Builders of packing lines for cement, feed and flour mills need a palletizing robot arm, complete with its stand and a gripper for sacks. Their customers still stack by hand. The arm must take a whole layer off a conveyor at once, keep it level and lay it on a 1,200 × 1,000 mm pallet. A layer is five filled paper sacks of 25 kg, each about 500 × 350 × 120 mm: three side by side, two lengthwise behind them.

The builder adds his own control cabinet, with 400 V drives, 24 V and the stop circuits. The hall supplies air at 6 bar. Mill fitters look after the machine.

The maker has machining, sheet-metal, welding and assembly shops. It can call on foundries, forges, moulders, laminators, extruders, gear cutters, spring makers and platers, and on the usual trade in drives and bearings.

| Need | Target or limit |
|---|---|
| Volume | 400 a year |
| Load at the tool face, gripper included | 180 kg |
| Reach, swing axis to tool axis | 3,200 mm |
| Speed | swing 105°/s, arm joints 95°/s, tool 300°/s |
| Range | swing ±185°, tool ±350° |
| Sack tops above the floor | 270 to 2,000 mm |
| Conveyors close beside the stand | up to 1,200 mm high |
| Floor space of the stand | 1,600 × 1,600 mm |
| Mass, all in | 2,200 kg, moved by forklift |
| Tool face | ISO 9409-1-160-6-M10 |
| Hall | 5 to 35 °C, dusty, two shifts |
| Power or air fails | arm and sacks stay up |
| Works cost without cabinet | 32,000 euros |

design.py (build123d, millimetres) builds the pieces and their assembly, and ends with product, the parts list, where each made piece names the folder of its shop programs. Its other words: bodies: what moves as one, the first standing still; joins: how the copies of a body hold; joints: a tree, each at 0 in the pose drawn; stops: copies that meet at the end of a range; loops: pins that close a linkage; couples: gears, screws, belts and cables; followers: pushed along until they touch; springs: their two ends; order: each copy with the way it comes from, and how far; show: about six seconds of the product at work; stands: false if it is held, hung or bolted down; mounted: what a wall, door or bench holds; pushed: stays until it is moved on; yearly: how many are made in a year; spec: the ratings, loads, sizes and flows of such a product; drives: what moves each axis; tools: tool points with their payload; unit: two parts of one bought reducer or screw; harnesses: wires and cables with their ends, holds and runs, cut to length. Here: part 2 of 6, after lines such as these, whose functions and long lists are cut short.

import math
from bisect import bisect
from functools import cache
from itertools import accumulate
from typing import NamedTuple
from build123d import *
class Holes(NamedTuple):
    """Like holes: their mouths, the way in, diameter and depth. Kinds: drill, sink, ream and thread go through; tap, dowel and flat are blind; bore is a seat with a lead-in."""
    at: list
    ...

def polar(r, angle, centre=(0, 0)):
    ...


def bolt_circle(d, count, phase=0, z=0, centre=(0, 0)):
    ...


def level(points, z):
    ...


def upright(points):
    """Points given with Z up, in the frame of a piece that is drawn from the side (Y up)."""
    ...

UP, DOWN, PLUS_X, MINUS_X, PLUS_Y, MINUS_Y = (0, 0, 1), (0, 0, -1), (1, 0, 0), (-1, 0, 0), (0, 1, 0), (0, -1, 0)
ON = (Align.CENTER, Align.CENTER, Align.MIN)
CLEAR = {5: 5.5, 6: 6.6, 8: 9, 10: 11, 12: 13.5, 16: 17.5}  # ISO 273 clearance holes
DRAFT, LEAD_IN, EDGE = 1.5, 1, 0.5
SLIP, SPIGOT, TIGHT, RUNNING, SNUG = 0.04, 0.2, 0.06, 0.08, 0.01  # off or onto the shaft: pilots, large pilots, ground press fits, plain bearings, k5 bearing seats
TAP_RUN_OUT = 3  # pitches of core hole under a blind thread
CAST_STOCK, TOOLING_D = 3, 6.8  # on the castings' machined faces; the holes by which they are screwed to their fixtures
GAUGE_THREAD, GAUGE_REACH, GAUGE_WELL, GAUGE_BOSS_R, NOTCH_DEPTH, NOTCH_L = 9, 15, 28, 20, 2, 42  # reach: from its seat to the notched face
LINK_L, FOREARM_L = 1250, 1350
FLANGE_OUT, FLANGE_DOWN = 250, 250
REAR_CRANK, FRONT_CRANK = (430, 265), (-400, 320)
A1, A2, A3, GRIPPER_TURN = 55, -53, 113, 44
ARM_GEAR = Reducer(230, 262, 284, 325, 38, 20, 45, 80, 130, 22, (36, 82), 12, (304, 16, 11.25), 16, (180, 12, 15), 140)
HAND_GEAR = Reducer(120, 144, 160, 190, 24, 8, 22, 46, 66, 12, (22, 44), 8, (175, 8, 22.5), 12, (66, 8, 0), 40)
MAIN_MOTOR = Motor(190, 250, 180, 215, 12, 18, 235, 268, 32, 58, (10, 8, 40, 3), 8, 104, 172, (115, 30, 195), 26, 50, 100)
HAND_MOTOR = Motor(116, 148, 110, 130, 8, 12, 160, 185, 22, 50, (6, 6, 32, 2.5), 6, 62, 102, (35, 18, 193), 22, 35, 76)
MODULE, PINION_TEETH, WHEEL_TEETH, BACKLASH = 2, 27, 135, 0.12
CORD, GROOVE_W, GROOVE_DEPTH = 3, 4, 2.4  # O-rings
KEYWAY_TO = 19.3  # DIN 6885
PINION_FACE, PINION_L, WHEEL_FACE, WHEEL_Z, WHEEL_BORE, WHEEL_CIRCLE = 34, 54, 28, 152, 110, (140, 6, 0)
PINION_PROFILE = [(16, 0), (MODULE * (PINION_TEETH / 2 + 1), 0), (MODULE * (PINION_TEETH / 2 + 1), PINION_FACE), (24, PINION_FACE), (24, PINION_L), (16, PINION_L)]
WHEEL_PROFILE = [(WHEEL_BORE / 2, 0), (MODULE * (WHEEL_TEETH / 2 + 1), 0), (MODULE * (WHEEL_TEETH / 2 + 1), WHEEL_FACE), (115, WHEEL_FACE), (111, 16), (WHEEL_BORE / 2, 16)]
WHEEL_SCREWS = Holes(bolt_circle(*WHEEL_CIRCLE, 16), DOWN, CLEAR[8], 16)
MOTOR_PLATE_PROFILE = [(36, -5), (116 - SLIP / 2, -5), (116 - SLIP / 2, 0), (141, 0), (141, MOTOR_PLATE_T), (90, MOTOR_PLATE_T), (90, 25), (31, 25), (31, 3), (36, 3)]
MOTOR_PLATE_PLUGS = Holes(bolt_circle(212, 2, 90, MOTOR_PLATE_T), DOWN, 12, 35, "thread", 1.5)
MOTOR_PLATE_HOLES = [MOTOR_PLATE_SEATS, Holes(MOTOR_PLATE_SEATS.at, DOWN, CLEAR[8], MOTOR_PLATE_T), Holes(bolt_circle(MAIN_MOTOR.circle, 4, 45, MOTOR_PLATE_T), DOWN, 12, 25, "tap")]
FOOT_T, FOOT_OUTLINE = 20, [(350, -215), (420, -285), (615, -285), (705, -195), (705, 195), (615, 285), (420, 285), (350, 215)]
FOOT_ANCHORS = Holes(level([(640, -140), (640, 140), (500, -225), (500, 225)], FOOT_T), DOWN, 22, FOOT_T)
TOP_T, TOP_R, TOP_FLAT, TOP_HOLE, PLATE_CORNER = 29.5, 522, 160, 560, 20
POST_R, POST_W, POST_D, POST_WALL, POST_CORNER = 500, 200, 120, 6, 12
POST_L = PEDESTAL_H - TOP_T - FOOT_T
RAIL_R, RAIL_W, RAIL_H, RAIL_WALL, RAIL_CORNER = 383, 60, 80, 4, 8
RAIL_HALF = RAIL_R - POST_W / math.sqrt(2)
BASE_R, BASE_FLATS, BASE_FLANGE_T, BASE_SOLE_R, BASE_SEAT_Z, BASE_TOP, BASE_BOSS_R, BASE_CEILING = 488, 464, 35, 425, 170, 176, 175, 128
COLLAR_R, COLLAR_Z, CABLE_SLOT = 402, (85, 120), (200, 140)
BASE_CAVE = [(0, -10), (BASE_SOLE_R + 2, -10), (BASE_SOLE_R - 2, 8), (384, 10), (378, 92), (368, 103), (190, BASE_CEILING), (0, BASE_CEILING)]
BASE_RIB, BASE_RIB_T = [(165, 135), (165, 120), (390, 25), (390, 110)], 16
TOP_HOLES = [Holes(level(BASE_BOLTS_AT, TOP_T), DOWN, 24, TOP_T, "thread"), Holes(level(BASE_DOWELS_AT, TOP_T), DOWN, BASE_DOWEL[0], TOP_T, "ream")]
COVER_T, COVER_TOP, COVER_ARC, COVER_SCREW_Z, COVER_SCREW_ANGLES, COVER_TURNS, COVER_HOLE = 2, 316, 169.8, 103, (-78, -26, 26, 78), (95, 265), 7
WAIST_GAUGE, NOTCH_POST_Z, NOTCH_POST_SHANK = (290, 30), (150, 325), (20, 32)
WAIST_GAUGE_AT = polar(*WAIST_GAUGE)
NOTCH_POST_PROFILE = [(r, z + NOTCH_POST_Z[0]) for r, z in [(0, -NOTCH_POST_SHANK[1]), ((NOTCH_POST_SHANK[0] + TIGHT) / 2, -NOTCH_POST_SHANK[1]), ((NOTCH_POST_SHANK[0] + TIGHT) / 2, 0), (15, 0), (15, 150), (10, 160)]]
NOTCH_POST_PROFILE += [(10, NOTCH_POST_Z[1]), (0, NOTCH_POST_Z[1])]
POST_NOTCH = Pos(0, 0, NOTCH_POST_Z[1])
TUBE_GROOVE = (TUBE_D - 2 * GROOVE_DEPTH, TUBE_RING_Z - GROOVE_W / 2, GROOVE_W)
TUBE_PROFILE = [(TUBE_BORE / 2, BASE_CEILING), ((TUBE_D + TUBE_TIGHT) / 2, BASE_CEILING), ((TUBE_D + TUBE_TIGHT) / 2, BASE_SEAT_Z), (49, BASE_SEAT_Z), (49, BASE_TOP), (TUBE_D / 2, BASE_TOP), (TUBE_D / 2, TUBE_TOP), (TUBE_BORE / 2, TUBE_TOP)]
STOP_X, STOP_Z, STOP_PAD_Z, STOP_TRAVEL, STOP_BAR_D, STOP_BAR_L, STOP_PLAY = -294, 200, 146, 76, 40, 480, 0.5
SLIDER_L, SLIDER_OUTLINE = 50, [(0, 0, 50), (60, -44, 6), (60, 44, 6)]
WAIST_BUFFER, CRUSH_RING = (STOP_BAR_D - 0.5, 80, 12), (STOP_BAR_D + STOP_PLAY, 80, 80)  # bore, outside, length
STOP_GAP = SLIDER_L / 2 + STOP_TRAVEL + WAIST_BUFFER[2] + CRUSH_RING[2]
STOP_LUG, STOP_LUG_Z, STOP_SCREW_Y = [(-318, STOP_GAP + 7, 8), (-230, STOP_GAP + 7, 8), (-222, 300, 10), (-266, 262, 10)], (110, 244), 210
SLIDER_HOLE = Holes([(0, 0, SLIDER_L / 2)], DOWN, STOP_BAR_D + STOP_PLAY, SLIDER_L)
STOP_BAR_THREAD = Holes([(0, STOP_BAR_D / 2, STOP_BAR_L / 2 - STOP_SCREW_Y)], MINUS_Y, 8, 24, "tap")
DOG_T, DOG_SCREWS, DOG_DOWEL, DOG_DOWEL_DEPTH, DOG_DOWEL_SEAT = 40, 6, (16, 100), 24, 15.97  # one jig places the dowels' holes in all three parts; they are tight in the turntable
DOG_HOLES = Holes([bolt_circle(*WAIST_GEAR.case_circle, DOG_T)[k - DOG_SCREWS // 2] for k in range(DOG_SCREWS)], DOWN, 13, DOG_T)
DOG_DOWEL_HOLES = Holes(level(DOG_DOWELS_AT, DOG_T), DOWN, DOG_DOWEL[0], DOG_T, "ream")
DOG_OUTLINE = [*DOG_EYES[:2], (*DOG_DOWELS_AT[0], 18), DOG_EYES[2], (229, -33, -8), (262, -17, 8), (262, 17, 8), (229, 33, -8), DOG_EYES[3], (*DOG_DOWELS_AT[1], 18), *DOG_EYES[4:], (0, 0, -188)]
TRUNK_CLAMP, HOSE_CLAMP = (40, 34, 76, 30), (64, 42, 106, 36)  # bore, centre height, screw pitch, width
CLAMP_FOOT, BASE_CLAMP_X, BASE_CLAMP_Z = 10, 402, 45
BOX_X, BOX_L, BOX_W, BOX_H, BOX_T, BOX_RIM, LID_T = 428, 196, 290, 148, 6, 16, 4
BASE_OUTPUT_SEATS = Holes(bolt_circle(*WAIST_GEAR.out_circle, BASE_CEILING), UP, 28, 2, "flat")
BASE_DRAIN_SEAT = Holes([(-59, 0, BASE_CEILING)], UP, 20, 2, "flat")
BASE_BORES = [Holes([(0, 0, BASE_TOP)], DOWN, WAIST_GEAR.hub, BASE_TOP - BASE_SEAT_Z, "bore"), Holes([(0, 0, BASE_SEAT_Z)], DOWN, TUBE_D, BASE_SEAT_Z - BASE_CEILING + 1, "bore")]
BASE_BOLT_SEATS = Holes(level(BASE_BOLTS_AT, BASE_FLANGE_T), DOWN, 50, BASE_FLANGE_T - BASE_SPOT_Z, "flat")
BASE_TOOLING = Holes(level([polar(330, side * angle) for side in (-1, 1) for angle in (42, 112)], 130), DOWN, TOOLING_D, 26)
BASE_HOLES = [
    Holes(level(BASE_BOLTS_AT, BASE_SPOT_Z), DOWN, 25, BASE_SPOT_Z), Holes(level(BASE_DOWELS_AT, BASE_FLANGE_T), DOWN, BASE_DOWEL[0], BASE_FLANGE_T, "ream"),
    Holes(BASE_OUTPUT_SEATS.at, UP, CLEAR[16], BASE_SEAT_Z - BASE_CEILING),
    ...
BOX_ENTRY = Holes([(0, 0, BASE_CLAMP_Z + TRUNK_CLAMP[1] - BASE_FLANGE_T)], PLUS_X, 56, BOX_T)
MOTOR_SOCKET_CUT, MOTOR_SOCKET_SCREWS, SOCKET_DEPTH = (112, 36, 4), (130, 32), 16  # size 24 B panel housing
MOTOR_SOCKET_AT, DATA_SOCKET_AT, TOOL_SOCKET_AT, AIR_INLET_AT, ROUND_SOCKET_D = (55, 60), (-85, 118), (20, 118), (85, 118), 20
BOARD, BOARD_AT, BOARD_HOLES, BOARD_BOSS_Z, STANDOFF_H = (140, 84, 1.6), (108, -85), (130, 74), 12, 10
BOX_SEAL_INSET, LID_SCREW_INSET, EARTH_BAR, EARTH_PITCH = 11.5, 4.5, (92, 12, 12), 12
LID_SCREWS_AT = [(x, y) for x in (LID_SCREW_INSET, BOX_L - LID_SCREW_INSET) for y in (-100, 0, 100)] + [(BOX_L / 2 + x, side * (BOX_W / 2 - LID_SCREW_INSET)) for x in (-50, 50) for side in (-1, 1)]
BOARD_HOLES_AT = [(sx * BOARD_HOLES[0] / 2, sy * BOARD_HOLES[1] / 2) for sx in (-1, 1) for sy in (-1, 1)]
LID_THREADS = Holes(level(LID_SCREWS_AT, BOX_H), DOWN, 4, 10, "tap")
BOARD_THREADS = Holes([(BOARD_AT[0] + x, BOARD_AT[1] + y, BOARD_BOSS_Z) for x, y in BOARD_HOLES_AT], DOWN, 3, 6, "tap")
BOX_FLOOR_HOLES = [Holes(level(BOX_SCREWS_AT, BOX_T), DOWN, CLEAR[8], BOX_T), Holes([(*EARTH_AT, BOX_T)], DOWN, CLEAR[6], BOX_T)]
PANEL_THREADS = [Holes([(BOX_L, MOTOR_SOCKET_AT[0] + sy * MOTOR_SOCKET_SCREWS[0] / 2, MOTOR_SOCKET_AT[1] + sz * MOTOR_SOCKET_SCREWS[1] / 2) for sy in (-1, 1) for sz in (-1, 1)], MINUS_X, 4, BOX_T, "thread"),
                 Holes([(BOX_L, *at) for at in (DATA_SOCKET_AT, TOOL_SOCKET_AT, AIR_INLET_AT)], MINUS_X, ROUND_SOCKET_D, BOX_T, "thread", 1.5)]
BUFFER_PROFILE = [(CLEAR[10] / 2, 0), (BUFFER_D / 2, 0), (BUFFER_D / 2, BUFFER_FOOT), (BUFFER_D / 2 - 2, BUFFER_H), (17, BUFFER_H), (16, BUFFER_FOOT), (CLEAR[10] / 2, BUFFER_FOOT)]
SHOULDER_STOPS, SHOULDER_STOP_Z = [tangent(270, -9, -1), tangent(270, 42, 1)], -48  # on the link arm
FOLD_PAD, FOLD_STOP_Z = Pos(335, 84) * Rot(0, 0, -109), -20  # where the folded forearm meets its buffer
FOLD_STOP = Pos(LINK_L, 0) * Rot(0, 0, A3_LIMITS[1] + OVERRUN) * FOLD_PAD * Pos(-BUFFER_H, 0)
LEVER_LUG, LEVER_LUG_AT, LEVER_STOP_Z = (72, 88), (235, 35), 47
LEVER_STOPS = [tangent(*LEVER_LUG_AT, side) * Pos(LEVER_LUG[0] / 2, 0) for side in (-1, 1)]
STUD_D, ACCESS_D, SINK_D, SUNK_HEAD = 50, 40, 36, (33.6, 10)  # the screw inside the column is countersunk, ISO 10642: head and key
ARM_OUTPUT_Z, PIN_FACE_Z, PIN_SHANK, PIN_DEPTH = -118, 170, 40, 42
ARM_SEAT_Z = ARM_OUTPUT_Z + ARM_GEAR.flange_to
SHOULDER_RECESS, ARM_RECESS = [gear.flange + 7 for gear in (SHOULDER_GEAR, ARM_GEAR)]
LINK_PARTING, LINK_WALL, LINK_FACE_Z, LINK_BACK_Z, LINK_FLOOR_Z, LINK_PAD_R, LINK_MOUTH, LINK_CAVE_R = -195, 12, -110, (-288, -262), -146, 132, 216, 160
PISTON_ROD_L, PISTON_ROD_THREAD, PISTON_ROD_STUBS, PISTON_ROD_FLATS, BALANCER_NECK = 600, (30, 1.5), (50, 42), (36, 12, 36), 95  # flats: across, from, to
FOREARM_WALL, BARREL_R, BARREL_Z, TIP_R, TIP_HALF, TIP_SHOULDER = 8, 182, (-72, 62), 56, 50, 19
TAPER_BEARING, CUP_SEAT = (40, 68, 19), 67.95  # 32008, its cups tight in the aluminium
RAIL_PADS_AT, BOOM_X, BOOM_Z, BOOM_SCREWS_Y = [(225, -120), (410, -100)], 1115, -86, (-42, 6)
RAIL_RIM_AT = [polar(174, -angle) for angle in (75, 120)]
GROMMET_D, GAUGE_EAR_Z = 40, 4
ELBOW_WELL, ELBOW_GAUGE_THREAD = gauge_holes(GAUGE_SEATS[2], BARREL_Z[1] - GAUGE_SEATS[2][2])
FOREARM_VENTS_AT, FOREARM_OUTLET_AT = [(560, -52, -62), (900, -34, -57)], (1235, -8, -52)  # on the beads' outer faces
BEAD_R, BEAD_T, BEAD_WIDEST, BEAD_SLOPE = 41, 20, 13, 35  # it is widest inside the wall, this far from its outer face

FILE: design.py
GROMMETS = [((330, -166, 12), (0.12, -1, 0), 20), ((220, 55, 58), UP, 15), (FOREARM_OUTLET_AT, DOWN, 31)]  # place, way out, bore
FOREARM_GATE, FOREARM_GATE_R = (600, -53, 56), 18  # a pad 1 high under the sprue
FOREARM_BACK_BORES = [Holes([(0, 0, BARREL_Z[0])], UP, ARM_RECESS, ARM_SEAT_Z - BARREL_Z[0], "bore"), Holes([(0, 0, ARM_SEAT_Z)], UP, ARM_GEAR.case, 50, "bore"),
                      Holes([(FOREARM_L, 0, -TIP_HALF)], UP, CUP_SEAT, TIP_HALF - TIP_SHOULDER, "bore"), Holes([(FOREARM_L, 0, -TIP_SHOULDER)], UP, 60, 2 * TIP_SHOULDER + 1, "flat")]
FOREARM_FRONT_BORES = [Holes([(0, 0, BARREL_Z[1])], DOWN, 286, 51, "bore"), Holes([(FOREARM_L, 0, TIP_HALF)], DOWN, CUP_SEAT, TIP_HALF - TIP_SHOULDER, "bore")]
FOREARM_RIMS = [((x, 0, z), r - abs(z) * math.tan(math.radians(DRAFT))) for x, r, faces in ((0, BARREL_R, BARREL_Z), (FOREARM_L, TIP_R, (-TIP_HALF, TIP_HALF))) for z in faces]  # of the milled faces: middle, radius
FOREARM_BOLTS = Holes(bolt_circle(*ARM_GEAR.case_circle, BARREL_Z[1]), DOWN, 13, BARREL_Z[1] - ARM_SEAT_Z)
FOREARM_TOOLING = [Holes(level([(250, 15), FOREARM_OUTLET_AT[:2]], side * 59), (0, 0, -side), TOOLING_D, 30) for side in (-1, 1)]  # the outlet is later drilled out of one of them
FOREARM_HOLES = [FOREARM_BOLTS, Holes(level(RAIL_PADS_AT, BARREL_Z[0]), UP, 8, 16, "tap"), Holes(level(RAIL_RIM_AT, BARREL_Z[0]), UP, 6, 13, "tap"),
                 Holes([(BOOM_X, y, BOOM_Z) for y in BOOM_SCREWS_Y], UP, 8, 17, "tap"), ELBOW_GAUGE_THREAD,
                 *[Holes([tuple(Vector(at) + Vector(out).normalized() * 3)], tuple(-Vector(out).normalized()), GROMMET_D, BEAD_T + 5, "flat") for at, out, _ in GROMMETS]]
ELBOW_MOTOR_TURN = 67.5
HOSE_RAIL_T, RAIL_CLAMPS_AT, JUNCTION_AT, JUNCTION = 6, [(-178, -245), (470, -272)], (150, -310), (130, 76, 56)
HOSE_RAIL_OUTLINE = [(-180, -305, 14), (75, -342, 14), (484, -332, 14), (484, -205, 14), (410, -100, 20), (225, -120, 20), (0, 0, -165), (*RAIL_RIM_AT[1], 8), (-190, -186, 14)]
HOSE_RAIL_WINDOW = [(270, -295, 16), (415, -292, 16), (400, -165, 16), (270, -170, 16)]
JUNCTION_PITCH, JUNCTION_PORT, PORT_L = 90, (17, 36), 14
JUNCTION_SCREWS_AT = [(JUNCTION_AT[0] + side * JUNCTION_PITCH / 2, JUNCTION_AT[1]) for side in (-1, 1)]
BOOM_W, BOOM_H, BOOM_Y, BOOM_CLAMP_Y, BOOM_CLAMP_TURN = 30, 25, (24, -870), -800, 15
BOOM_HOLES = Holes([(0, y, 0) for y in (*BOOM_SCREWS_Y, BOOM_CLAMP_Y - HOSE_CLAMP[2] / 2, BOOM_CLAMP_Y + HOSE_CLAMP[2] / 2)], DOWN, CLEAR[8], BOOM_H)

# Elbow lever
LEVER_OUTLINE = [(0, 0, 180), (475, -90, -300), (*REAR_CRANK, 54), (45, 812, -600), (*FRONT_CRANK, 54), (-570, -125, -400)]
LEVER_Z, LEVER_PARTING, LEVER_EDGE, LEVER_MOUTH = (92, 166), 147, 18, 262
LEVER_POCKET = [(-186, 64, 9), (0, 0, -181), (-52, 187, 9), (45, 812, -616), (-345, 282, 24), (-570, -125, -416)]
# The rear arm is solid, since rod and stops twist it. The stops' lug is cored out into its root
LEVER_BACK, LEVER_LUG_ROOM, LEVER_LUG_FLOOR = 98, (26, 44, 12), 128
# Journal and bore are shorter than the matched pair of bearings by the nip, so the two keeper rings clamp the pair and close its preload. The bore is still tight at 20 K over the shop's temperature
LEVER_BEARING, LEVER_RING, LEVER_RING_CIRCLE, NIP = (280, 320, 20), (308, 358, 6), (340, 24, 0), 0.5
LEVER_JOURNAL, LEVER_SEAT, BEARINGS_END = LEVER_BEARING[0] + 2 * SNUG, LEVER_BEARING[1] - 0.08, LEVER_Z[0] + 2 * LEVER_BEARING[2]
HUB_RING, HUB_RING_CIRCLE, HUB_END, LEVER_FACE = (254, 292, 6), (268, 24, 0), BEARINGS_END - NIP, LEVER_Z[0] + NIP
LEVER_HUB_PROFILE = [(128, BARREL_Z[1] - 6), (143 - SPIGOT / 2, BARREL_Z[1] - 6), (143 - SPIGOT / 2, BARREL_Z[1]), (163, BARREL_Z[1]), (163, 80), (146, 80), (146, LEVER_Z[0]),
                     (LEVER_JOURNAL / 2, LEVER_Z[0]), (LEVER_JOURNAL / 2, HUB_END), (128, HUB_END)]
HUB_RING_THREADS, HUB_RING_HOLES = Holes(bolt_circle(*HUB_RING_CIRCLE, HUB_END), DOWN, 6, 13, "tap"), Holes(bolt_circle(*HUB_RING_CIRCLE), UP, CLEAR[6], HUB_RING[2])
LEVER_HUB_THREADS = Holes(bolt_circle(*ARM_GEAR.case_circle, BARREL_Z[1]), UP, 12, 18, "thread")
LEVER_BORES = [Holes([(0, 0, LEVER_FACE)], UP, LEVER_SEAT, BEARINGS_END - LEVER_FACE, "bore"), Holes([(0, 0, BEARINGS_END)], UP, 306, 14, "flat")]
# The rear rod hangs on a pin like the counterbalance's, drawn onto its collar by an M16 screw
CRANK_BOSS_R = 39
LEVER_PIN_BORES = [Holes([(*at, PIN_FACE_Z)], DOWN, d, PIN_FACE_Z - LEVER_Z[0] + past, "bore") for at, d, past in ((REAR_CRANK, STUD_D, 1), (FRONT_CRANK, PIN_SHANK, -2))]
LEVER_TOOLING = Holes(level([(290, 195), (-200, 170)], LEVER_Z[1]), DOWN, TOOLING_D, LEVER_Z[1] - LEVER_Z[0])
LEVER_THREADS = Holes(bolt_circle(*LEVER_RING_CIRCLE, LEVER_FACE), UP, 6, 16, "tap")

# Wrist: the origin is on its pivot
WRIST_OUTLINE = [(*FRONT_CRANK, 46), (-846, -60, -490), (-305, -83, 45), (-190, -83, 45), (-85, -150, -75), (0, 0, 62), (40, 270, -205), (-370, 110, 205)]
WRIST_FAR, WRIST_NEAR = [(-145, -99), (70, -87), (380, 22)], [(-145, 104), (70, 110), (380, 168)]  # the crowned far side and the hollow near side, as arcs through (y, z)
WRIST_PARTING, WRIST_WALL, WRIST_EDGE, WRIST_FLOOR, NECK_R, NECK_Y = 55, 11, 24, -104, 100, -140
HAND_OUTPUT_Z, HAND_MOTOR_Z, ADAPTER_R, ADAPTER_FLAT = -224, -134, 107, 105
HAND_SOCKET_Y = HAND_MOTOR_Z + HAND_MOTOR.socket[2]
WRIST_WINDOW, WRIST_DOOR = [(-256, 118, 22), (-214, 0, 20), (-150, 22, 22)], (46, (-FLANGE_OUT, HAND_SOCKET_Y))
# A clamp on a bracket under the door takes the pull and the bending of the wrist's conduit off the motor's plugs
WRIST_CLAMP, WRIST_CLAMP_OUT, WRIST_BRACKET = (31, 54, 66, 24), 58, (90, 40, 74, 4)  # width, leg, shelf, thickness
WRIST_BRACKET_HOLES = [Holes([(side * WRIST_CLAMP[2] / 2, *at) for side in (-1, 1)], along, CLEAR[8], WRIST_BRACKET[3]) for at, along in (((-26, 0), UP), ((0, WRIST_CLAMP_OUT), MINUS_Y))]
FORK_HALF, FORK_SLOT, FORK_FACES = 62, [(-68, -110), (110, -110), (110, 260), (-205, 260), (-68, -25)], (-102, 114)
WRIST_BRACKET_PLACE = Pos(6 - FLANGE_OUT, HAND_SOCKET_Y - WRIST_CLAMP[1], FORK_FACES[0]) * Rot(0, 180, 0)
WRIST_BRACKET_THREADS = Holes([tuple((WRIST_BRACKET_PLACE * Pos(*at)).position) for at in WRIST_BRACKET_HOLES[0].at], UP, 8, 20, "thread")
WRIST_PIVOT_BORE = Holes([(0, 0, FORK_FACES[1])], DOWN, 50, FORK_FACES[1] - FORK_FACES[0] + 0.5, "bore")
WRIST_PIN_BORE = Holes([(*FRONT_CRANK, PIN_FACE_Z)], DOWN, PIN_SHANK, PIN_DEPTH + 2, "bore")
WRIST_NECK_BORE = Holes([(-FLANGE_OUT, NECK_Y, 0)], PLUS_Y, 152, 38, "bore")
SHAFT_CIRCLE = (76, 4, 45)
WRIST_TOOLING = [Holes(level([(-330, 240), (-110, -50)], z), along, TOOLING_D, 90) for z, along in ((145, DOWN), (-105, UP))]
WRIST_HOLES = [Holes(bolt_circle(*SHAFT_CIRCLE, FORK_FACES[1]), DOWN, 6, 14, "tap"), Holes(upright(bolt_circle(*HAND_GEAR.case_circle, NECK_Y, (-FLANGE_OUT, 0))), PLUS_Y, 8, 20, "tap")]
BEARING_BACK = TIP_SHOULDER + TAPER_BEARING[2]
WRIST_SHAFT_PROFILE = [(0, -118), (17.5, -118), (17.5, -101), (20, -101), (20, BEARING_BACK), (25 - SLIP / 2, BEARING_BACK), (25 - SLIP / 2, FORK_FACES[1]), (47, FORK_FACES[1]), (47, 124), (0, 124)]
WRIST_SHAFT_SEATS = Holes(bolt_circle(*SHAFT_CIRCLE, 124), DOWN, 11, 6, "flat")
WRIST_SHAFT_HOLES = [WRIST_SHAFT_SEATS, Holes(WRIST_SHAFT_SEATS.at, DOWN, CLEAR[6], 10)]
SLEEVE_END = -106
SLEEVE_PROFILE = [(20 + SLIP / 2, SLEEVE_END), (25 - SLIP / 2, SLEEVE_END), (25 - SLIP / 2, -BEARING_BACK), (20 + SLIP / 2, -BEARING_BACK)]
HAND_SEAT_Z = HAND_OUTPUT_Z + HAND_GEAR.flange_to
ADAPTER_PROFILE = [(96, -238), (ADAPTER_R, -238), (ADAPTER_R, -152), (NECK_R - 2, NECK_Y), (76 - SPIGOT, NECK_Y), (76 - SPIGOT, HAND_MOTOR_Z), (55, HAND_MOTOR_Z), (55, -139), (26, -139), (26, -146),
                   (21, -146), (21, -157), (80, -157), (80, HAND_SEAT_Z), (96, HAND_SEAT_Z)]
ADAPTER_TOP_HOLES = [Holes(bolt_circle(*HAND_GEAR.case_circle, NECK_Y), DOWN, CLEAR[8], NECK_Y - HAND_SEAT_Z), Holes(bolt_circle(HAND_MOTOR.circle, 4, 45, HAND_MOTOR_Z), DOWN, 8, 15, "tap")]
ADAPTER_GAUGE = Holes([(ADAPTER_R, 0, -227)], MINUS_X, 10, 12, "thread", 1)
ADAPTER_FILL_AT, ADAPTER_DUCT_R = (99, 0, -152), 50  # the flange reducer is filled and vented here, and drained through the tool flange
ADAPTER_FILL = [Holes([(ADAPTER_R, *ADAPTER_FILL_AT[1:])], MINUS_X, 18, ADAPTER_R - ADAPTER_FILL_AT[0], "flat"), Holes([ADAPTER_FILL_AT], MINUS_X, 12, 13, "tap", 1.5),
                Holes([ADAPTER_FILL_AT], MINUS_X, 6, ADAPTER_FILL_AT[0] - ADAPTER_DUCT_R), Holes([(ADAPTER_DUCT_R, 0, -157)], UP, 10, 10, "flat")]
TOOL_CIRCLE, TOOL_DOWEL_AT, TOOL_PILOT = (160, 6, 0), (0, 80), 100  # ISO 9409-1-160-6-M10
TOOL_RIM = (200, 8)  # diameter and height; it turns below the adapter, which leaves room for 184 only
TOOL_SWORD = (10, 10, 0.03)  # pilots centre flange, union and gripper, so their dowels are sword pins that only set the turn
TOOL_FLANGE_PROFILE = [(0, 14), (TOOL_PILOT / 2, 14), (TOOL_PILOT / 2, 0), (TOOL_RIM[0] / 2, 0), (TOOL_RIM[0] / 2, TOOL_RIM[1]), (92, TOOL_RIM[1]), (92, 32), (60, 32), (60, 26), (0, 26)]
# Eight M12 screws hold the flange on the carrier with 1850 N m of friction against the drive's 1020, and a dowel keeps its zero
CARRIER_DOWEL_TURN = 22.5
TOOL_FLANGE_SCREWS, CARRIER_DOWEL_AT = Holes(bolt_circle(*HAND_GEAR.out_circle, 14), UP, 13, 12), polar(43, CARRIER_DOWEL_TURN)
TOOL_FLANGE_NOTCH = Rot(0, 0, 90 - GRIPPER_TURN) * Pos(92, 0, TOOL_RIM[1] + 5 + NOTCH_L / 2) * Rot(0, 90, 0)  # it ends 5 above the rim
TOOL_FLANGE_HOLES = [TOOL_FLANGE_SCREWS, Holes(bolt_circle(*TOOL_CIRCLE, 0), UP, 10, 32, "thread"), Holes([(*TOOL_DOWEL_AT, 0)], UP, 10, 12, "dowel"), Holes([(*CARRIER_DOWEL_AT, 14)], UP, 10, 12, "ream"),
                     Holes([(0, 0, 14)], UP, 12, 12, "thread", 1.5)]

# Gripper: the origin is the middle of the tool face
HEADS = [(0, -240, 90), (390, -240, 90), (-390, -240, 90), (-390, 180, 0), (390, 180, 0)]  # x, y, turn of the oval
FRAME_Z, FRAME_T, ROD_PITCH, HEAD_STROKE, DRAIN_WAY = -66, 12, 110, 35, 86
FRAME_OUTLINE = [(-448, -242, 32), (448, -242, 32), (450, 70, 30), (390, 235, 36), (255, 255, 28), (-255, 255, 28), (-390, 235, 36), (-450, 70, 30)]
FRAME_WINDOWS = [(-185, -75, 120, 80), (0, 194, 520, 44), (415, -50, 70, 230), (-428, -50, 44, 230)]  # x, y, length, width
# These and the bars' pockets keep gripper, union and five full sacks within 180 kg
FRAME_WINDOWS += [(178, 0, 100, 236), (305, 0, 114, 76), (305, -97, 114, 42), (299, 97, 102, 42), (-175, 49, 94, 138), (-294, 83, 112, 70), (-302, -89, 84, 58), (-215, -211, 160, 78), (-311, 206, 72, 68), (311, 206, 72, 68)]
BAR, BAR_Y, BAR_SCREWS_X = (700, 20, 50), 145, (-320, -110, 110, 320)
BAR_POCKET, BAR_POCKETS = (38, 8, 6), [(-215, 186), (0, 196), (215, 186)]  # height, depth and corner; middles and lengths, between the screws on both sides
TIE_MOUNT, TIE_MOUNTS_AT = (19, 6), level([(70, BAR_Y), (-60, BAR_Y), (290, -BAR_Y)], FRAME_Z + BAR[2])  # side and height
EJECTORS, EJECTOR, EJECTOR_PITCH = [(-40, -185, 180), (295, -185, 180), (-300, -10, -150), (-165, 250, 180), (165, 250, 180)], (170, 44, 70), 140
VALVES_AT, VALVES, VALVE_PITCH, SENSOR_AT, SENSOR_D = (290, 0), (110, 150, 90), 110, (140, -245), 18
EJECTOR_PORTS_Z, VALVE_OUTLETS_Z, VALVE_OUTLETS_Y, VALVE_INLETS, SENSOR_H = (34, 54), (56, 78), (-56, -28, 0, 28, 56), [(20, 12), (-15, 12), (-56, 32)], 32  # ports and outlets: air, signal
# Each ejector sucks through the frame, two elbows and a hose of 19 mm bore
SUCTION_BORE, SUCTION_THREAD, SUCTION_BOSS_D, ELBOW = 19, (27, 2), 36, (26, 42, 12)  # the elbow's height, reach and thread
SUCTION_LINES = [(2, 50, 115), (1, 148, 52), (3, 205, 112), (4, 244, -30), (5, -64, 210)]  # for each ejector: its head, and where the elbows under it and on the head point
# Air and signals reach the gripper through a rotary union between flange and frame, so that the flange has its whole range
UNION_R, UNION_Z, UNION_FORK, UNION_PORT = (92, 100, 126), (-42, -4), (15, 10, 40), (122, 12, (72, 86))  # fork: a prong's length, width and top; port: radius, top, angles from the bracket
# The air line has 13 of bore up to the valves, and loses 0.5 of its 6 bar at 1350 l/min. Where it twists, in the trunk, it is two hoses 12 x 9 of the same area
AIR_HOSE_D, TWIN_HOSE_D, PORT_R, SPLITTER = 19, 12, (11, 8), (8, 22, 18)  # radii of the air line's ports and of all others; a Y piece's thread depth, length and port pitch
BRACKET_TURN, BRACKET_T, BRACKET_BEND, BRACKET_W, BRACKET_Z, BRACKET_CLAMP_R, BRACKET_END, BRACKET_SCREWS_Z = 228, 8, 12, 40, (18, 64), 190, 256, (27, 40)
BRACKET_HOLES = [Holes([(ADAPTER_FLAT + BRACKET_T, 0, z) for z in BRACKET_SCREWS_Z], MINUS_X, CLEAR[6], BRACKET_T),
                 Holes([(BRACKET_CLAMP_R + side * HOSE_CLAMP[2] / 2, 0, BRACKET_Z[1]) for side in (-1, 1)], DOWN, 8, BRACKET_T, "thread")]
ADAPTER_BRACKET_THREADS = Holes([(*polar(ADAPTER_FLAT, BRACKET_TURN - 90), z - FLANGE_DOWN) for z in BRACKET_SCREWS_Z], (*polar(-1, BRACKET_TURN - 90), 0), 6, 9, "thread")
RODS_AT = [polar(side * ROD_PITCH / 2, turn - 90, (x, y)) for x, y, turn in HEADS for side in (-1, 1)]
UNIT_SCREWS_AT = [polar(side * EJECTOR_PITCH / 2, turn, (x, y)) for x, y, turn in EJECTORS for side in (-1, 1)] + [polar(side * VALVE_PITCH / 2, 90, VALVES_AT) for side in (-1, 1)]
BAR_SCREWS_AT = [(x, side * BAR_Y) for side in (-1, 1) for x in BAR_SCREWS_X]
# A head slides in two long guides, which line up on its rods before their flanges are screwed down
GUIDE_D, GUIDE_BUSH, GUIDE_OUTSIDE, GUIDE_FLANGE, GUIDE_CIRCLE, GUIDE_TOP, BELL_TOP = 20, (23, 20), 32, (58, 8), (45, 4, 45), -22, -165
GUIDE_ENDS = (BELL_TOP + HEAD_STROKE - FRAME_Z, GUIDE_TOP - FRAME_Z)
HEAD_GUIDE_PROFILE = [(d / 2, z) for d, z in [(GUIDE_BUSH[0], GUIDE_ENDS[0]), (GUIDE_OUTSIDE, GUIDE_ENDS[0]), (GUIDE_OUTSIDE, 0), (GUIDE_FLANGE[0], 0), GUIDE_FLANGE, (GUIDE_OUTSIDE, GUIDE_FLANGE[1]),
                                              (GUIDE_OUTSIDE, GUIDE_ENDS[1]), (GUIDE_BUSH[0], GUIDE_ENDS[1])]]
HEAD_GUIDE_HOLES = Holes(bolt_circle(*GUIDE_CIRCLE, GUIDE_FLANGE[1]), DOWN, CLEAR[6], GUIDE_FLANGE[1])
FRAME_OPENINGS = [Holes(level(RODS_AT, 0), DOWN, GUIDE_OUTSIDE + 0.6, FRAME_T), Holes([(x, y, 0) for x, y, _ in EJECTORS], DOWN, SUCTION_BOSS_D + 2, FRAME_T)]
FRAME_PILOT = Holes([(0, 0, 0)], DOWN, TOOL_PILOT, FRAME_T + 0.5, "bore")
FRAME_HOLES = [Holes([p for at in RODS_AT for p in bolt_circle(*GUIDE_CIRCLE, 0, at)], DOWN, 6, FRAME_T, "thread"), Holes(bolt_circle(*TOOL_CIRCLE), DOWN, 11, FRAME_T), Holes(level(BAR_SCREWS_AT, 0), DOWN, CLEAR[8], FRAME_T),
               Holes(level(UNIT_SCREWS_AT, 0), DOWN, CLEAR[6], FRAME_T), Holes([(*SENSOR_AT, 0)], DOWN, SENSOR_D, FRAME_T, "thread", 1), Holes([(*TOOL_DOWEL_AT, 0)], DOWN, 10, FRAME_T, "ream")]
BAR_HOLES = Holes([(x, 0, 0) for x in BAR_SCREWS_X], UP, 8, 20, "tap")
# One screw through bridge and hollow rod draws the rod onto the floor of its socket in the bell.
ROD_SOCKET, GUIDE_ROD_D = 12, GUIDE_D - SLIP
GUIDE_ROD_PROFILE = [(CLEAR[10] / 2, -ROD_SOCKET), (GUIDE_ROD_D / 2, -ROD_SOCKET), (GUIDE_ROD_D / 2, GUIDE_TOP - BELL_TOP), (CLEAR[10] / 2, GUIDE_TOP - BELL_TOP)]
HEAD_SPRING, HEAD_SPRING_L = (3, 40, 7, 98), FRAME_Z - FRAME_T - BELL_TOP
BRIDGE_W, BRIDGE_T = 32, 6
OVAL, BELL_R, BELL_H, BELL_WALL, BELL_ROOF, BELL_EDGE, BELL_RIM = 90, 100, 60, 6, 8, 26, (112, 7)  # OVAL: between the centres of the two ends
BELL_RING, SKIRT = (93, 117, 12), (96, 118, 30)  # inner and outer radius, height; the skirt is of closed-cell foam
BELL_PAD, BELL_BOSS, BELL_SEAL_R = (22, 4), (15, 44), 99  # radius and height of the milled pad, radius and depth of the bosses
BELL_SCREWS_AT = [polar(106, turn, (side * OVAL / 2, 0)) for side, turn in ((1, 50), (-1, 130), (-1, 230), (1, 310))]
BELL_SOCKETS = Holes(bolt_circle(ROD_PITCH, 2, 90, BELL_H), DOWN, GUIDE_D, ROD_SOCKET, "bore")
BELL_THREADS = Holes(bolt_circle(ROD_PITCH, 2, 90, BELL_H - ROD_SOCKET), DOWN, 10, 22, "tap")
BELL_PORT = Holes([(0, 0, BELL_H)], DOWN, SUCTION_THREAD[0], BELL_PAD[1] + BELL_ROOF, "thread", SUCTION_THREAD[1])
BELL_RIM_HOLES = Holes(level(BELL_SCREWS_AT, BELL_RIM[1]), DOWN, CLEAR[5], BELL_RIM[1])
BELL_RING_THREADS = Holes(level(BELL_SCREWS_AT, 0), DOWN, 5, BELL_RING[2], "thread")
# Turned threads: diameter and pitch; their reliefs: diameter, from, width
PIN_THREAD, SHAFT_THREAD = (30, 1.5), (35, 1.5)
PIN_RELIEF, SHAFT_RELIEF, PISTON_ROD_RELIEFS = (27.6, 41, 4), (32.6, -105, 4), [(27.6, -4, 4), (27.6, PISTON_ROD_L, 4)]


# Sculpted bodies

def section(x, y0, y1, z0, z1, n, mid, slope, side):
    """The outline across X at x: y0 to y1 wide at height mid, z0 to z1 high. n: 2 an ellipse, 3 full, 6 nearly square; (above, below) if they differ. Both halves lean in from mid by slope, the draft."""
    y, half, edges = (y0 + y1) / 2, (y1 - y0) / 2, []
    for high, power in zip((z1 - mid, z0 - mid), n if isinstance(n, tuple) else (n, n)):
        if abs(high) < 1e-6:
            edges.append(Edge.make_line((x, y1, mid), (x, y0, mid)))
            continue
        lean = min(slope * abs(high), 0.6 * half)
        turns = [k * math.pi / 400 for k in range(401)]
        rise = [abs(math.sin(t)) ** (2 / power) if 0 < k < 400 else 0 for k, t in enumerate(turns)]
        fine = [Vector(x, y + (half - lean * r) * math.copysign(abs(math.cos(t)) ** (2 / power), math.cos(t)), mid + high * r) for t, r in zip(turns, rise)]
        run = [0, *accumulate((b - a).length for a, b in zip(fine, fine[1:]))]
        spots = [(bisect(run, s := run[-1] * k / 12) - 1, s) for k in range(1, 12)]
        points = [fine[0], *(fine[i] + (fine[i + 1] - fine[i]) * ((s - run[i]) / (run[i + 1] - run[i])) for i, s in spots), fine[-1]]
        ways = [Vector(0, -lean, way * high).normalized() * (run[-1] / 12) for way in (1, -1)]
        edges.append(Edge.make_spline(points, ways, parameters=list(range(13)), scale=False))
    return Wire([edges[side < 0], Edge.make_line((x, y0, mid), (x, y1, mid))] if side else edges)


def rounded(s, depth, how):
    """Rows that close the end s over depth: a "dome", a barrel about "y" or "z" (which narrows at its tip, for draft), or "flat" with an edge of that radius."""
    x, y0, y1, z0, z1, n, mid = s
    y, out = (y0 + y1) / 2, []
    for f in (0.12, 0.2, 0.3, 0.4, 0.5, 0.6, 0.7, 0.8, 0.87, 0.93, 0.97, 0.99, 1):
        fy, fz = {"dome": (f, f), "y": (1, f), "z": (f, 1 - (1 - f) ** 4 * 1.3), "flat": (1, 1)}[how]
        edge = abs(depth) * (1 - f) * (how == "flat")
        out.append((x + depth * (1 - math.sqrt(1 - f * f)), y + (y0 - y) * fy + edge, y + (y1 - y) * fy - edge, mid + (z0 - mid) * fz + edge, mid + (z1 - mid) * fz - edge, n, mid))
    return out


def even(rows):
    """Rows at even steps, on curves that pass through the given ones and never overshoot them: a loft through uneven sections bulges."""
    flat = [(*r[:5], *(r[5] if isinstance(r[5], tuple) else (r[5], r[5])), r[6]) for r in rows]
    steps = [math.hypot(b[0] - a[0], max(abs(v - u) for u, v in zip(a[1:5], b[1:5]))) for a, b in zip(flat, flat[1:])]
    rates = [[(v - u) / h for u, v in zip(a, b)] for a, b, h in zip(flat, flat[1:], steps)]
    slopes = [rates[0], *([2 * p * q / (p + q) if p * q > 0 else 0 for p, q in zip(a, b)] for a, b in zip(rates, rates[1:])), rates[-1]]
    out, count = [], min(max(round(sum(steps) / 15), 20), 40)
    for i in range(count):
        s, k = i * sum(steps) / (count - 1), 0
        while k < len(steps) - 1 and s > steps[k]:
            s, k = s - steps[k], k + 1
        t, h = s / steps[k], steps[k]
        r = [(1 + 2 * t) * (1 - t) ** 2 * a + t * (1 - t) ** 2 * h * p + t * t * (3 - 2 * t) * b + t * t * (t - 1) * h * q for a, b, p, q in zip(flat[k], flat[k + 1], slopes[k], slopes[k + 1])]
        out.append((*r[:5], (r[5], r[6]), r[7]))
    return out


def laid(rows, wall, start, end, past):
    rows = [(*r[:5], r[5] if len(r) > 5 else 2.5, r[6] if len(r) > 6 else (r[3] + r[4]) / 2) for r in rows]
    if wall:
        slope = lambda k, i: (rows[min(k + 1, len(rows) - 1)][i] - rows[max(k - 1, 0)][i]) / (rows[min(k + 1, len(rows) - 1)][0] - rows[max(k - 1, 0)][0])
        rows = [(r[0], *(r[i] + wall * math.hypot(1, slope(k, i)) * (1 if i % 2 else -1) for i in range(1, 5)), *r[5:]) for k, r in enumerate(rows)]
    for way, how in ((1, start), (-1, end)):
        first, rest = (rows[0], rows[1:]) if way > 0 else (rows[-1], rows[-2::-1])
        first = (first[0] + way * (wall if how else -past * bool(wall)), *first[1:])
        rows = ((rounded(first, way * max(how[0] - wall, 1), how[1]) if how else [first]) + rest)[::way]
    return even(rows)


def body(rows, wall=0.0, start=None, end=None, side=0, past=1.0, draft=1.5, at=Plane.XY):
    """A smooth solid along X through rows (x, y0, y1, z0, z1, n, mid); n and mid may be left off; mid = z0 (a flat bottom) is for solid bodies with square or dome ends only.
    start, end: (depth, "dome", "y", "z" or "flat") closes that end inside the first or last x, round or with an edge radius, and the next row lies further in than depth; None cuts it square and leaves it open.
    With wall: the room inside, which runs past an open end. side: 1 or -1 gives only what lies above or below mid; a room then reaches 1 past it, so that a half shell is the one less the other. at: where X, Y and Z lie."""
    rows = [(*r[:6], r[6] - side * bool(wall)) for r in laid(rows, wall, start, end, past)]
    near = [(rows[max(k - 1, 0)], rows[min(k + 1, len(rows) - 1)]) for k in range(len(rows))]
    steep = [min(math.hypot(1, max(abs(b[1] - a[1]), abs(b[2] - a[2])) / (b[0] - a[0])), 4) for a, b in near]
    return Solid.make_loft([at * section(*r, math.tan(math.radians(draft)) * s, side) for r, s in zip(rows, steep)])


# Features that many pieces share

def outline(circles, grow=0):
    """The face inside circles (x, y, radius), taken counter-clockwise and joined by their tangents."""
    rings, lines = [((x, y), r + grow) for x, y, r in circles], []
    for (a, ra), (b, rb) in zip(rings, rings[1:] + rings[:1]):
        out = math.degrees(math.atan2(b[1] - a[1], b[0] - a[0]) - math.acos((ra - rb) / math.dist(a, b)))
        lines.append(Edge.make_line(polar(ra, out, a), polar(rb, out, b)))
    arcs = [Edge.make_tangent_arc(a @ 1, a % 1, b @ 0) for a, b in zip(lines, lines[1:] + lines[:1])]
    return Face(Wire([edge for pair in zip(lines, arcs) for edge in pair]))


def drafted(face, z0, parting, z1, edges=(0, 0), draft=DRAFT):
    """A cast block from z0 to z1 that is widest at the parting, with its two rims rounded."""
    with BuildPart() as block:
        if z1 > parting:
            extrude(Pos(0, 0, parting) * face, z1 - parting, taper=draft)
        if z0 < parting:
            add(extrude(Pos(0, 0, parting) * face, parting - z0, taper=draft, mode=Mode.PRIVATE).mirror(Plane.XY.offset(parting)))
        for end, radius in zip((0, -1), edges):
            if radius:
                fillet(block.faces().sort_by(Axis.Z)[end].edges(), radius)
    return block.part


def disc(r, at=(0, 0)):
    return Pos(*at) * Face(Wire.make_circle(r))


def pad(length, width, corner, at=(0, 0)):
    return outline([(at[0] + sx * (length / 2 - corner), at[1] + sy * (width / 2 - corner), corner) for sx, sy in ((-1, -1), (1, -1), (1, 1), (-1, 1))])


def boss(at, r, root, face, edge=0, draft=2):
    """A round cast boss along Z, of radius r at its face."""
    return drafted(disc(r + abs(face - root) * math.tan(math.radians(draft)), at), min(root, face), root, max(root, face), (edge, 0) if face < root else (0, edge), draft)


def lug(frame, side, circles):
    """The outline of a stop's lug, given with its face on the Y axis and its root toward +Y."""
    return frame * outline([(x, side * y, r) for x, y, r in circles][::side])


def buffer_place(stop, parting, z):
    """On a lug's drafted face, with Z along the buffer."""
    return stop * Pos(0, 0, parting) * Rot(0, math.copysign(DRAFT, parting - z), 0) * Pos(0, 0, z - parting) * Rot(0, 90, 0)


def buffer_threads(places):
    return [Holes([tuple(place.position)], tuple(-place.z_axis.direction), 10, 18, "tap") for place in places]


def broken_corners(points, broken):
    """The points (r, z) of a turned profile, with a chamfer at each square outside corner."""
    corners = [Vector(r, z) for r, z in points]
    sense = sum(a.cross(b).Z for a, b in zip(corners, corners[1:] + corners[:1]))
    line = []
    for a, b, c in zip(corners[-1:] + corners, corners, corners[1:] + corners[:1]):
        back, on = (a - b).normalized(), (c - b).normalized()
        square_outside = broken and b.X > 0 and on.cross(back).Z * math.copysign(1, sense) > 0.99
        line += [b + back * broken, b + on * broken] if square_outside else [b]
    return line


def half_section(points, broken=EDGE):
    return Plane.XZ * Face(Wire.make_polygon(broken_corners(points, broken)))


def ring(bore, outside, z0, z1, broken=0):
    return half_section([(bore / 2, z0), (outside / 2, z0), (outside / 2, z1), (bore / 2, z1)], broken)


def groove(d, z, width):
    revolve(ring(d, d + 8, z, z + width), Axis.Z, mode=Mode.SUBTRACT)


def drill(*groups):
    """Cuts holes into the part that is being built."""
    for holes in groups:
        r, depth = holes.d / 2, holes.depth
        if holes.kind == "tap":
            core = r - holes.pitch / 2
            side = [(r, -1), (r, depth), (core, depth), (core, depth + TAP_RUN_OUT * holes.pitch)]
        elif holes.kind == "sink":
            side = [(SINK_D / 2 + 1, -1), (r, SINK_D / 2 - r), (r, depth + 1)]
        elif holes.kind == "bore":
            side = [(r + LEAD_IN, 0), (r, LEAD_IN), (r, depth)]
        else:
            side = [(r, -30 if holes.kind == "flat" and depth <= 2 else -1), (r, depth + (holes.kind not in ("flat", "dowel")))]
        with BuildPart() as tool:
            revolve(half_section([(0, side[0][1]), *side, (0, side[-1][1])], 0), Axis.Z)
        add([Plane(at, z_dir=holes.along).location * tool.part for at in holes.at], mode=Mode.SUBTRACT)


def break_rims(rims, parting=0):
    """Chamfers the rims (middle, radius) of a casting's round milled faces, which look away from its parting."""
    for (x, y, z), r in rims:
        out = math.copysign(EDGE, z - parting)
        revolve(Pos(x, y) * half_section([(r - 2 * EDGE, z + out), (r + EDGE / 2, z - 1.5 * out), (r + EDGE / 2, z + out)], 0), Axis((x, y, 0), UP), mode=Mode.SUBTRACT)


def notch(*places):
    """Cuts a zeroing notch along the X of each place, whose Z stands on the face."""
    vee = Plane.YZ * Face(Wire.make_polygon([(0, -NOTCH_DEPTH), (2 * NOTCH_DEPTH, NOTCH_DEPTH), (-2 * NOTCH_DEPTH, NOTCH_DEPTH)]))
    extrude([place * vee for place in places], NOTCH_L / 2, both=True, mode=Mode.SUBTRACT)


def box_section(w, h, wall, corner):
    return pad(w, h, corner) - pad(w - 2 * wall, h - 2 * wall, corner - wall)


def spur_section(teeth):
    """Involute teeth of 20 degrees, one of them on +X."""
    pitch_r, pressure = MODULE * teeth / 2, math.radians(20)
    base, root, tip = pitch_r * math.cos(pressure), pitch_r - 1.25 * MODULE, pitch_r + MODULE
    involute = lambda a: math.tan(a) - a
    half = lambda r: math.degrees((math.pi * MODULE / 2 - BACKLASH) / (2 * pitch_r) + involute(pressure) - involute(math.acos(min(base / r, 1))))
    flank, edges = (max(base, root), pitch_r - MODULE / 4, tip), []
    for k in range(teeth):
        mid, step = 360 * k / teeth, 360 / teeth
        for side in (-1, 1):
            edges.append(Edge.make_three_point_arc(*[polar(r, mid + side * half(r)) for r in flank]))
            if base > root:
                edges.append(Edge.make_line(*[polar(r, mid + side * half(r)) for r in (root, base)]))
        edges.append(Edge.make_three_point_arc(*[polar(tip, mid + side * half(tip)) for side in (-1, 0, 1)]))
        edges.append(Edge.make_three_point_arc(*[polar(root, mid + a) for a in (half(root), step / 2, step - half(root))]))
    return Face(Wire(edges))


SIDE_ON = Rot(-90, 0, 0)  # turns an upright feature into the frame of a piece that is drawn from the side
ALONG_X = Rot(0, 90, 0) * Rot(0, 0, 90)

LINK_BUFFERS = [*[buffer_place(stop, LINK_PARTING, SHOULDER_STOP_Z) for stop in SHOULDER_STOPS], buffer_place(FOLD_STOP, LINK_PARTING, FOLD_STOP_Z)]
LEVER_BUFFERS = [buffer_place(stop, LEVER_PARTING, LEVER_STOP_Z) for stop in LEVER_STOPS]
WRIST_CLAMP_SEAT = WRIST_BRACKET_PLACE * Pos(0, 0, WRIST_CLAMP_OUT) * SIDE_ON * Rot(0, 0, -90)


# Pedestal

def make_foot_plate():
    with BuildPart() as plate:
        with BuildSketch() as shape:
            Polygon(*FOOT_OUTLINE, align=None)
            fillet(shape.vertices(), PLATE_CORNER)
        extrude(amount=FOOT_T)
        chamfer(plate.edges().filter_by(Plane.XY), EDGE)
        drill(FOOT_ANCHORS)
    return plate.part


def make_post():
    with BuildPart() as post:
        extrude(box_section(POST_D, POST_W, POST_WALL, POST_CORNER), POST_L)
    return post.part


def make_rail():
    with BuildPart() as rail:
        extrude(Plane.YZ * box_section(RAIL_W, RAIL_H, RAIL_WALL, RAIL_CORNER), RAIL_HALF + RAIL_W, both=True)
        for side in (-1, 1):
            split(bisect_by=Plane((side * RAIL_HALF, 0, 0), z_dir=(side, -1, 0)), keep=Keep.BOTTOM)
    return rail.part


def make_top_plate():
    with BuildPart() as plate:
        with BuildSketch() as shape:
            Polygon(*[polar(side * TOP_FLAT, turn + 90, polar(TOP_R, turn)) for turn in (45, 135, 225, 315) for side in (-1, 1)], align=None)
            fillet(shape.vertices(), PLATE_CORNER)
            Circle(TOP_HOLE / 2, mode=Mode.SUBTRACT)
        extrude(amount=TOP_T)
        chamfer(plate.edges().filter_by(Plane.XY), EDGE)
        drill(*TOP_HOLES)
    return plate.part


# Base

def base_outside(stock=0):
    with BuildPart() as base:
        revolve(half_section([(0, -stock), (BASE_R, -stock), (BASE_R - 1, BASE_FLANGE_T), (BASE_SOLE_R + 1, BASE_FLANGE_T), (COLLAR_R + 12, COLLAR_Z[0]), (COLLAR_R + stock * 1.4, COLLAR_Z[0]), (COLLAR_R + stock, COLLAR_Z[1]),
                              (COLLAR_R - 16, COLLAR_Z[1]), (BASE_BOSS_R + 6, 148), (BASE_BOSS_R, BASE_TOP), (0, BASE_TOP)], 0), Axis.Z)
        rims = base.edges().filter_by(GeomType.CIRCLE)
        fillet([e for e in rims if round(e.radius) in (BASE_R - 1, BASE_SOLE_R + 1, COLLAR_R + 12, BASE_BOSS_R + 6, BASE_BOSS_R)], 5)
        add(drafted(pad(2 * BASE_FLATS, 2 * BASE_FLATS, 40), -5, -5, BASE_TOP + 5), mode=Mode.INTERSECT)
        add(drafted(pad(84, 2 * STOP_GAP + 20, 12, (STOP_X + 24, 0)), STOP_LUG_Z[0], STOP_LUG_Z[0], STOP_PAD_Z, (0, 4), 2))
        add([drafted(lug(Location(), side, STOP_LUG), STOP_LUG_Z[0], *STOP_LUG_Z, (0, 3)) for side in (-1, 1)])
        add(boss(WAIST_GAUGE_AT, GAUGE_BOSS_R, COLLAR_Z[1], NOTCH_POST_Z[0] + stock))
    return base.part


def base_casting(stock=0):
    with BuildPart() as base:
        add(base_outside(stock))
        revolve(half_section(BASE_CAVE, 0), Axis.Z, mode=Mode.SUBTRACT)
        with BuildPart(mode=Mode.PRIVATE) as rib:
            extrude(half_section(BASE_RIB, 0), BASE_RIB_T, both=True)
            with BuildSketch(Plane.YZ):
                Polygon((-5, 0), (5, 0), (BASE_RIB_T / 2 + 2, BASE_TOP), (-BASE_RIB_T / 2 - 2, BASE_TOP), align=None)
            extrude(amount=BASE_R, mode=Mode.INTERSECT)
        with PolarLocations(0, 4, 60):
            add(rib.part)
        add(drafted(pad(400, CABLE_SLOT[1], 30, (CABLE_SLOT[0] + 200, 0)), BASE_FLANGE_T, BASE_TOP, BASE_TOP, draft=3), mode=Mode.SUBTRACT)
        add(drafted(pad(TRUNK_CLAMP[3] + 2, TRUNK_CLAMP[2] + 24, 8, (BASE_CLAMP_X, 0)), BASE_FLANGE_T - 2, BASE_FLANGE_T - 2, BASE_CLAMP_Z))
    return base.part


def make_base():
    with BuildPart() as base:
        add(base_casting())
        drill(*BASE_BORES, BASE_BOLT_SEATS, BASE_OUTPUT_SEATS, BASE_DRAIN_SEAT, BASE_TOOLING, *BASE_HOLES)
    return base.part


def make_base_cover():
    with BuildPart() as cover:
        revolve(Rot(0, 0, -COVER_ARC / 2) * ring(2 * COLLAR_R, 2 * (COLLAR_R + COVER_T), COLLAR_Z[0] + 1, COVER_TOP), Axis.Z, COVER_ARC)
        drill(*[Holes([(*polar(COLLAR_R, a), COVER_SCREW_Z)], (*polar(1, a), 0), COVER_HOLE, COVER_T) for a in COVER_SCREW_ANGLES])
    return cover.part


def make_cable_tube():
    with BuildPart() as tube:
        revolve(half_section(TUBE_PROFILE, LEAD_IN), Axis.Z)
        groove(*TUBE_GROOVE)
    return tube.part


def make_notch_post():
    with BuildPart() as post:
        revolve(half_section(NOTCH_POST_PROFILE), Axis.Z)
        notch(POST_NOTCH)
    return post.part


def make_stop_bar():
    with BuildPart() as bar:
        revolve(ring(0, STOP_BAR_D, 0, STOP_BAR_L, LEAD_IN), Axis.Z)
        drill(STOP_BAR_THREAD)
    return bar.part


def make_stop_slider():
    with BuildPart() as slider:
        extrude(outline(SLIDER_OUTLINE), SLIDER_L / 2, both=True)
        drill(SLIDER_HOLE)
    return slider.part


def make_stop_dog():
    with BuildPart() as dog:
        extrude(outline(DOG_OUTLINE), DOG_T)
        drill(DOG_HOLES, DOG_DOWEL_HOLES)
    return dog.part


def make_waist_buffer():
    bore, outside, length = WAIST_BUFFER
    with BuildPart() as buffer:
        revolve(ring(bore, outside, 0, length), Axis.Z)
        fillet(buffer.edges().filter_by(GeomType.CIRCLE).group_by(SortBy.RADIUS)[-1], 3)
    return buffer.part


def make_buffer():
    with BuildPart() as buffer:
        revolve(half_section(BUFFER_PROFILE, 0), Axis.Z)
        fillet(buffer.edges().group_by(Axis.Z)[-1], 4)
    return buffer.part


def channel(width, height, t, bend=0):
    """The section of sheet bent up into a U; the inside radius is one thickness unless given."""
    with BuildSketch() as shape:
        RectangleRounded(width, 2 * height, (bend or t) + t, align=ON[1:])
        with Locations((0, t)):
            RectangleRounded(width - 2 * t, 2 * height, bend or t, align=ON[1:], mode=Mode.SUBTRACT)
        Rectangle(width, height, align=ON[1:], mode=Mode.INTERSECT)
    return shape.sketch


def box_outline(inset, grow=0):
    return pad(BOX_L + 2 * (grow - inset), BOX_W + 2 * (grow - inset), 10 + grow, (BOX_L / 2, 0))


def motor_socket_window():
    return Plane.YZ.offset(BOX_L) * pad(*MOTOR_SOCKET_CUT, MOTOR_SOCKET_AT)


def box_outside():
    """Widest at the rim; both end walls are milled flat."""
    return drafted(pad(BOX_L + 10, BOX_W, 14, (BOX_L / 2, 0)), 0, BOX_H + CAST_STOCK, BOX_H + CAST_STOCK, draft=1)


def box_room():
    with BuildPart() as room:
        extrude(Pos(0, 0, BOX_T) * pad(BOX_L - 2 * BOX_T, BOX_W - 3 * BOX_T, 10, (BOX_L / 2, 0)), BOX_H - BOX_T - BOX_RIM)
        fillet(room.faces().sort_by(Axis.Z)[0].edges(), 3)
        extrude(Pos(0, 0, BOX_H) * box_outline(BOX_RIM), BOX_RIM, both=True)
        add([boss(at[:2], 6, 0, BOARD_BOSS_Z) for at in BOARD_THREADS.at], mode=Mode.SUBTRACT)
    return room.part


def make_connector_box():
    with BuildPart() as box:
        add(box_outside())
        Box(BOX_L, BOX_W, BOX_H, align=(Align.MIN, *ON[1:]), mode=Mode.INTERSECT)
        add(box_room(), mode=Mode.SUBTRACT)
        extrude(motor_socket_window(), -BOX_T, mode=Mode.SUBTRACT)
        extrude(Pos(0, 0, BOX_H) * (box_outline(BOX_SEAL_INSET, GROOVE_W / 2) - box_outline(BOX_SEAL_INSET, -GROOVE_W / 2)), -GROOVE_DEPTH, mode=Mode.SUBTRACT)
        drill(BOX_ENTRY, LID_THREADS, BOARD_THREADS, *BOX_FLOOR_HOLES, *PANEL_THREADS)
    return box.part


def make_box_lid():
    with BuildPart() as lid:
        extrude(box_outline(-2), LID_T)
        drill(Holes(level(LID_SCREWS_AT, 0), UP, 4.5, LID_T))
    return lid.part


def make_resolver_board():
    with BuildPart() as board:
        Box(*BOARD, align=ON)
        drill(Holes(level(BOARD_HOLES_AT, 0), UP, 3.2, BOARD[2]))
    return board.part


# Waist gears and drive units

def make_waist_pinion():
    with BuildPart() as pinion:
        revolve(half_section(PINION_PROFILE), Axis.Z)
        extrude(spur_section(PINION_TEETH), PINION_L, dir=UP, mode=Mode.INTERSECT)
        Box(KEYWAY_TO, MAIN_MOTOR.key[0], PINION_L, align=(Align.MIN, *ON[1:]), mode=Mode.SUBTRACT)
    return pinion.part


def make_waist_wheel():
    with BuildPart() as wheel:
        extrude(spur_section(WHEEL_TEETH), WHEEL_FACE, dir=UP)
        revolve(half_section([(0, 0), WHEEL_PROFILE[0], *WHEEL_PROFILE[:2:-1], (0, WHEEL_FACE)], 0), Axis.Z, mode=Mode.SUBTRACT)
        chamfer([e for e in wheel.edges().filter_by(GeomType.CIRCLE) if round(2 * e.radius, 3) == WHEEL_BORE], EDGE)
        drill(WHEEL_SCREWS)
    return wheel.part


def make_motor_plate():
    with BuildPart() as plate:
        revolve(half_section(MOTOR_PLATE_PROFILE), Axis.Z)
        drill(*MOTOR_PLATE_HOLES, MOTOR_PLATE_PLUGS)
    return plate.part
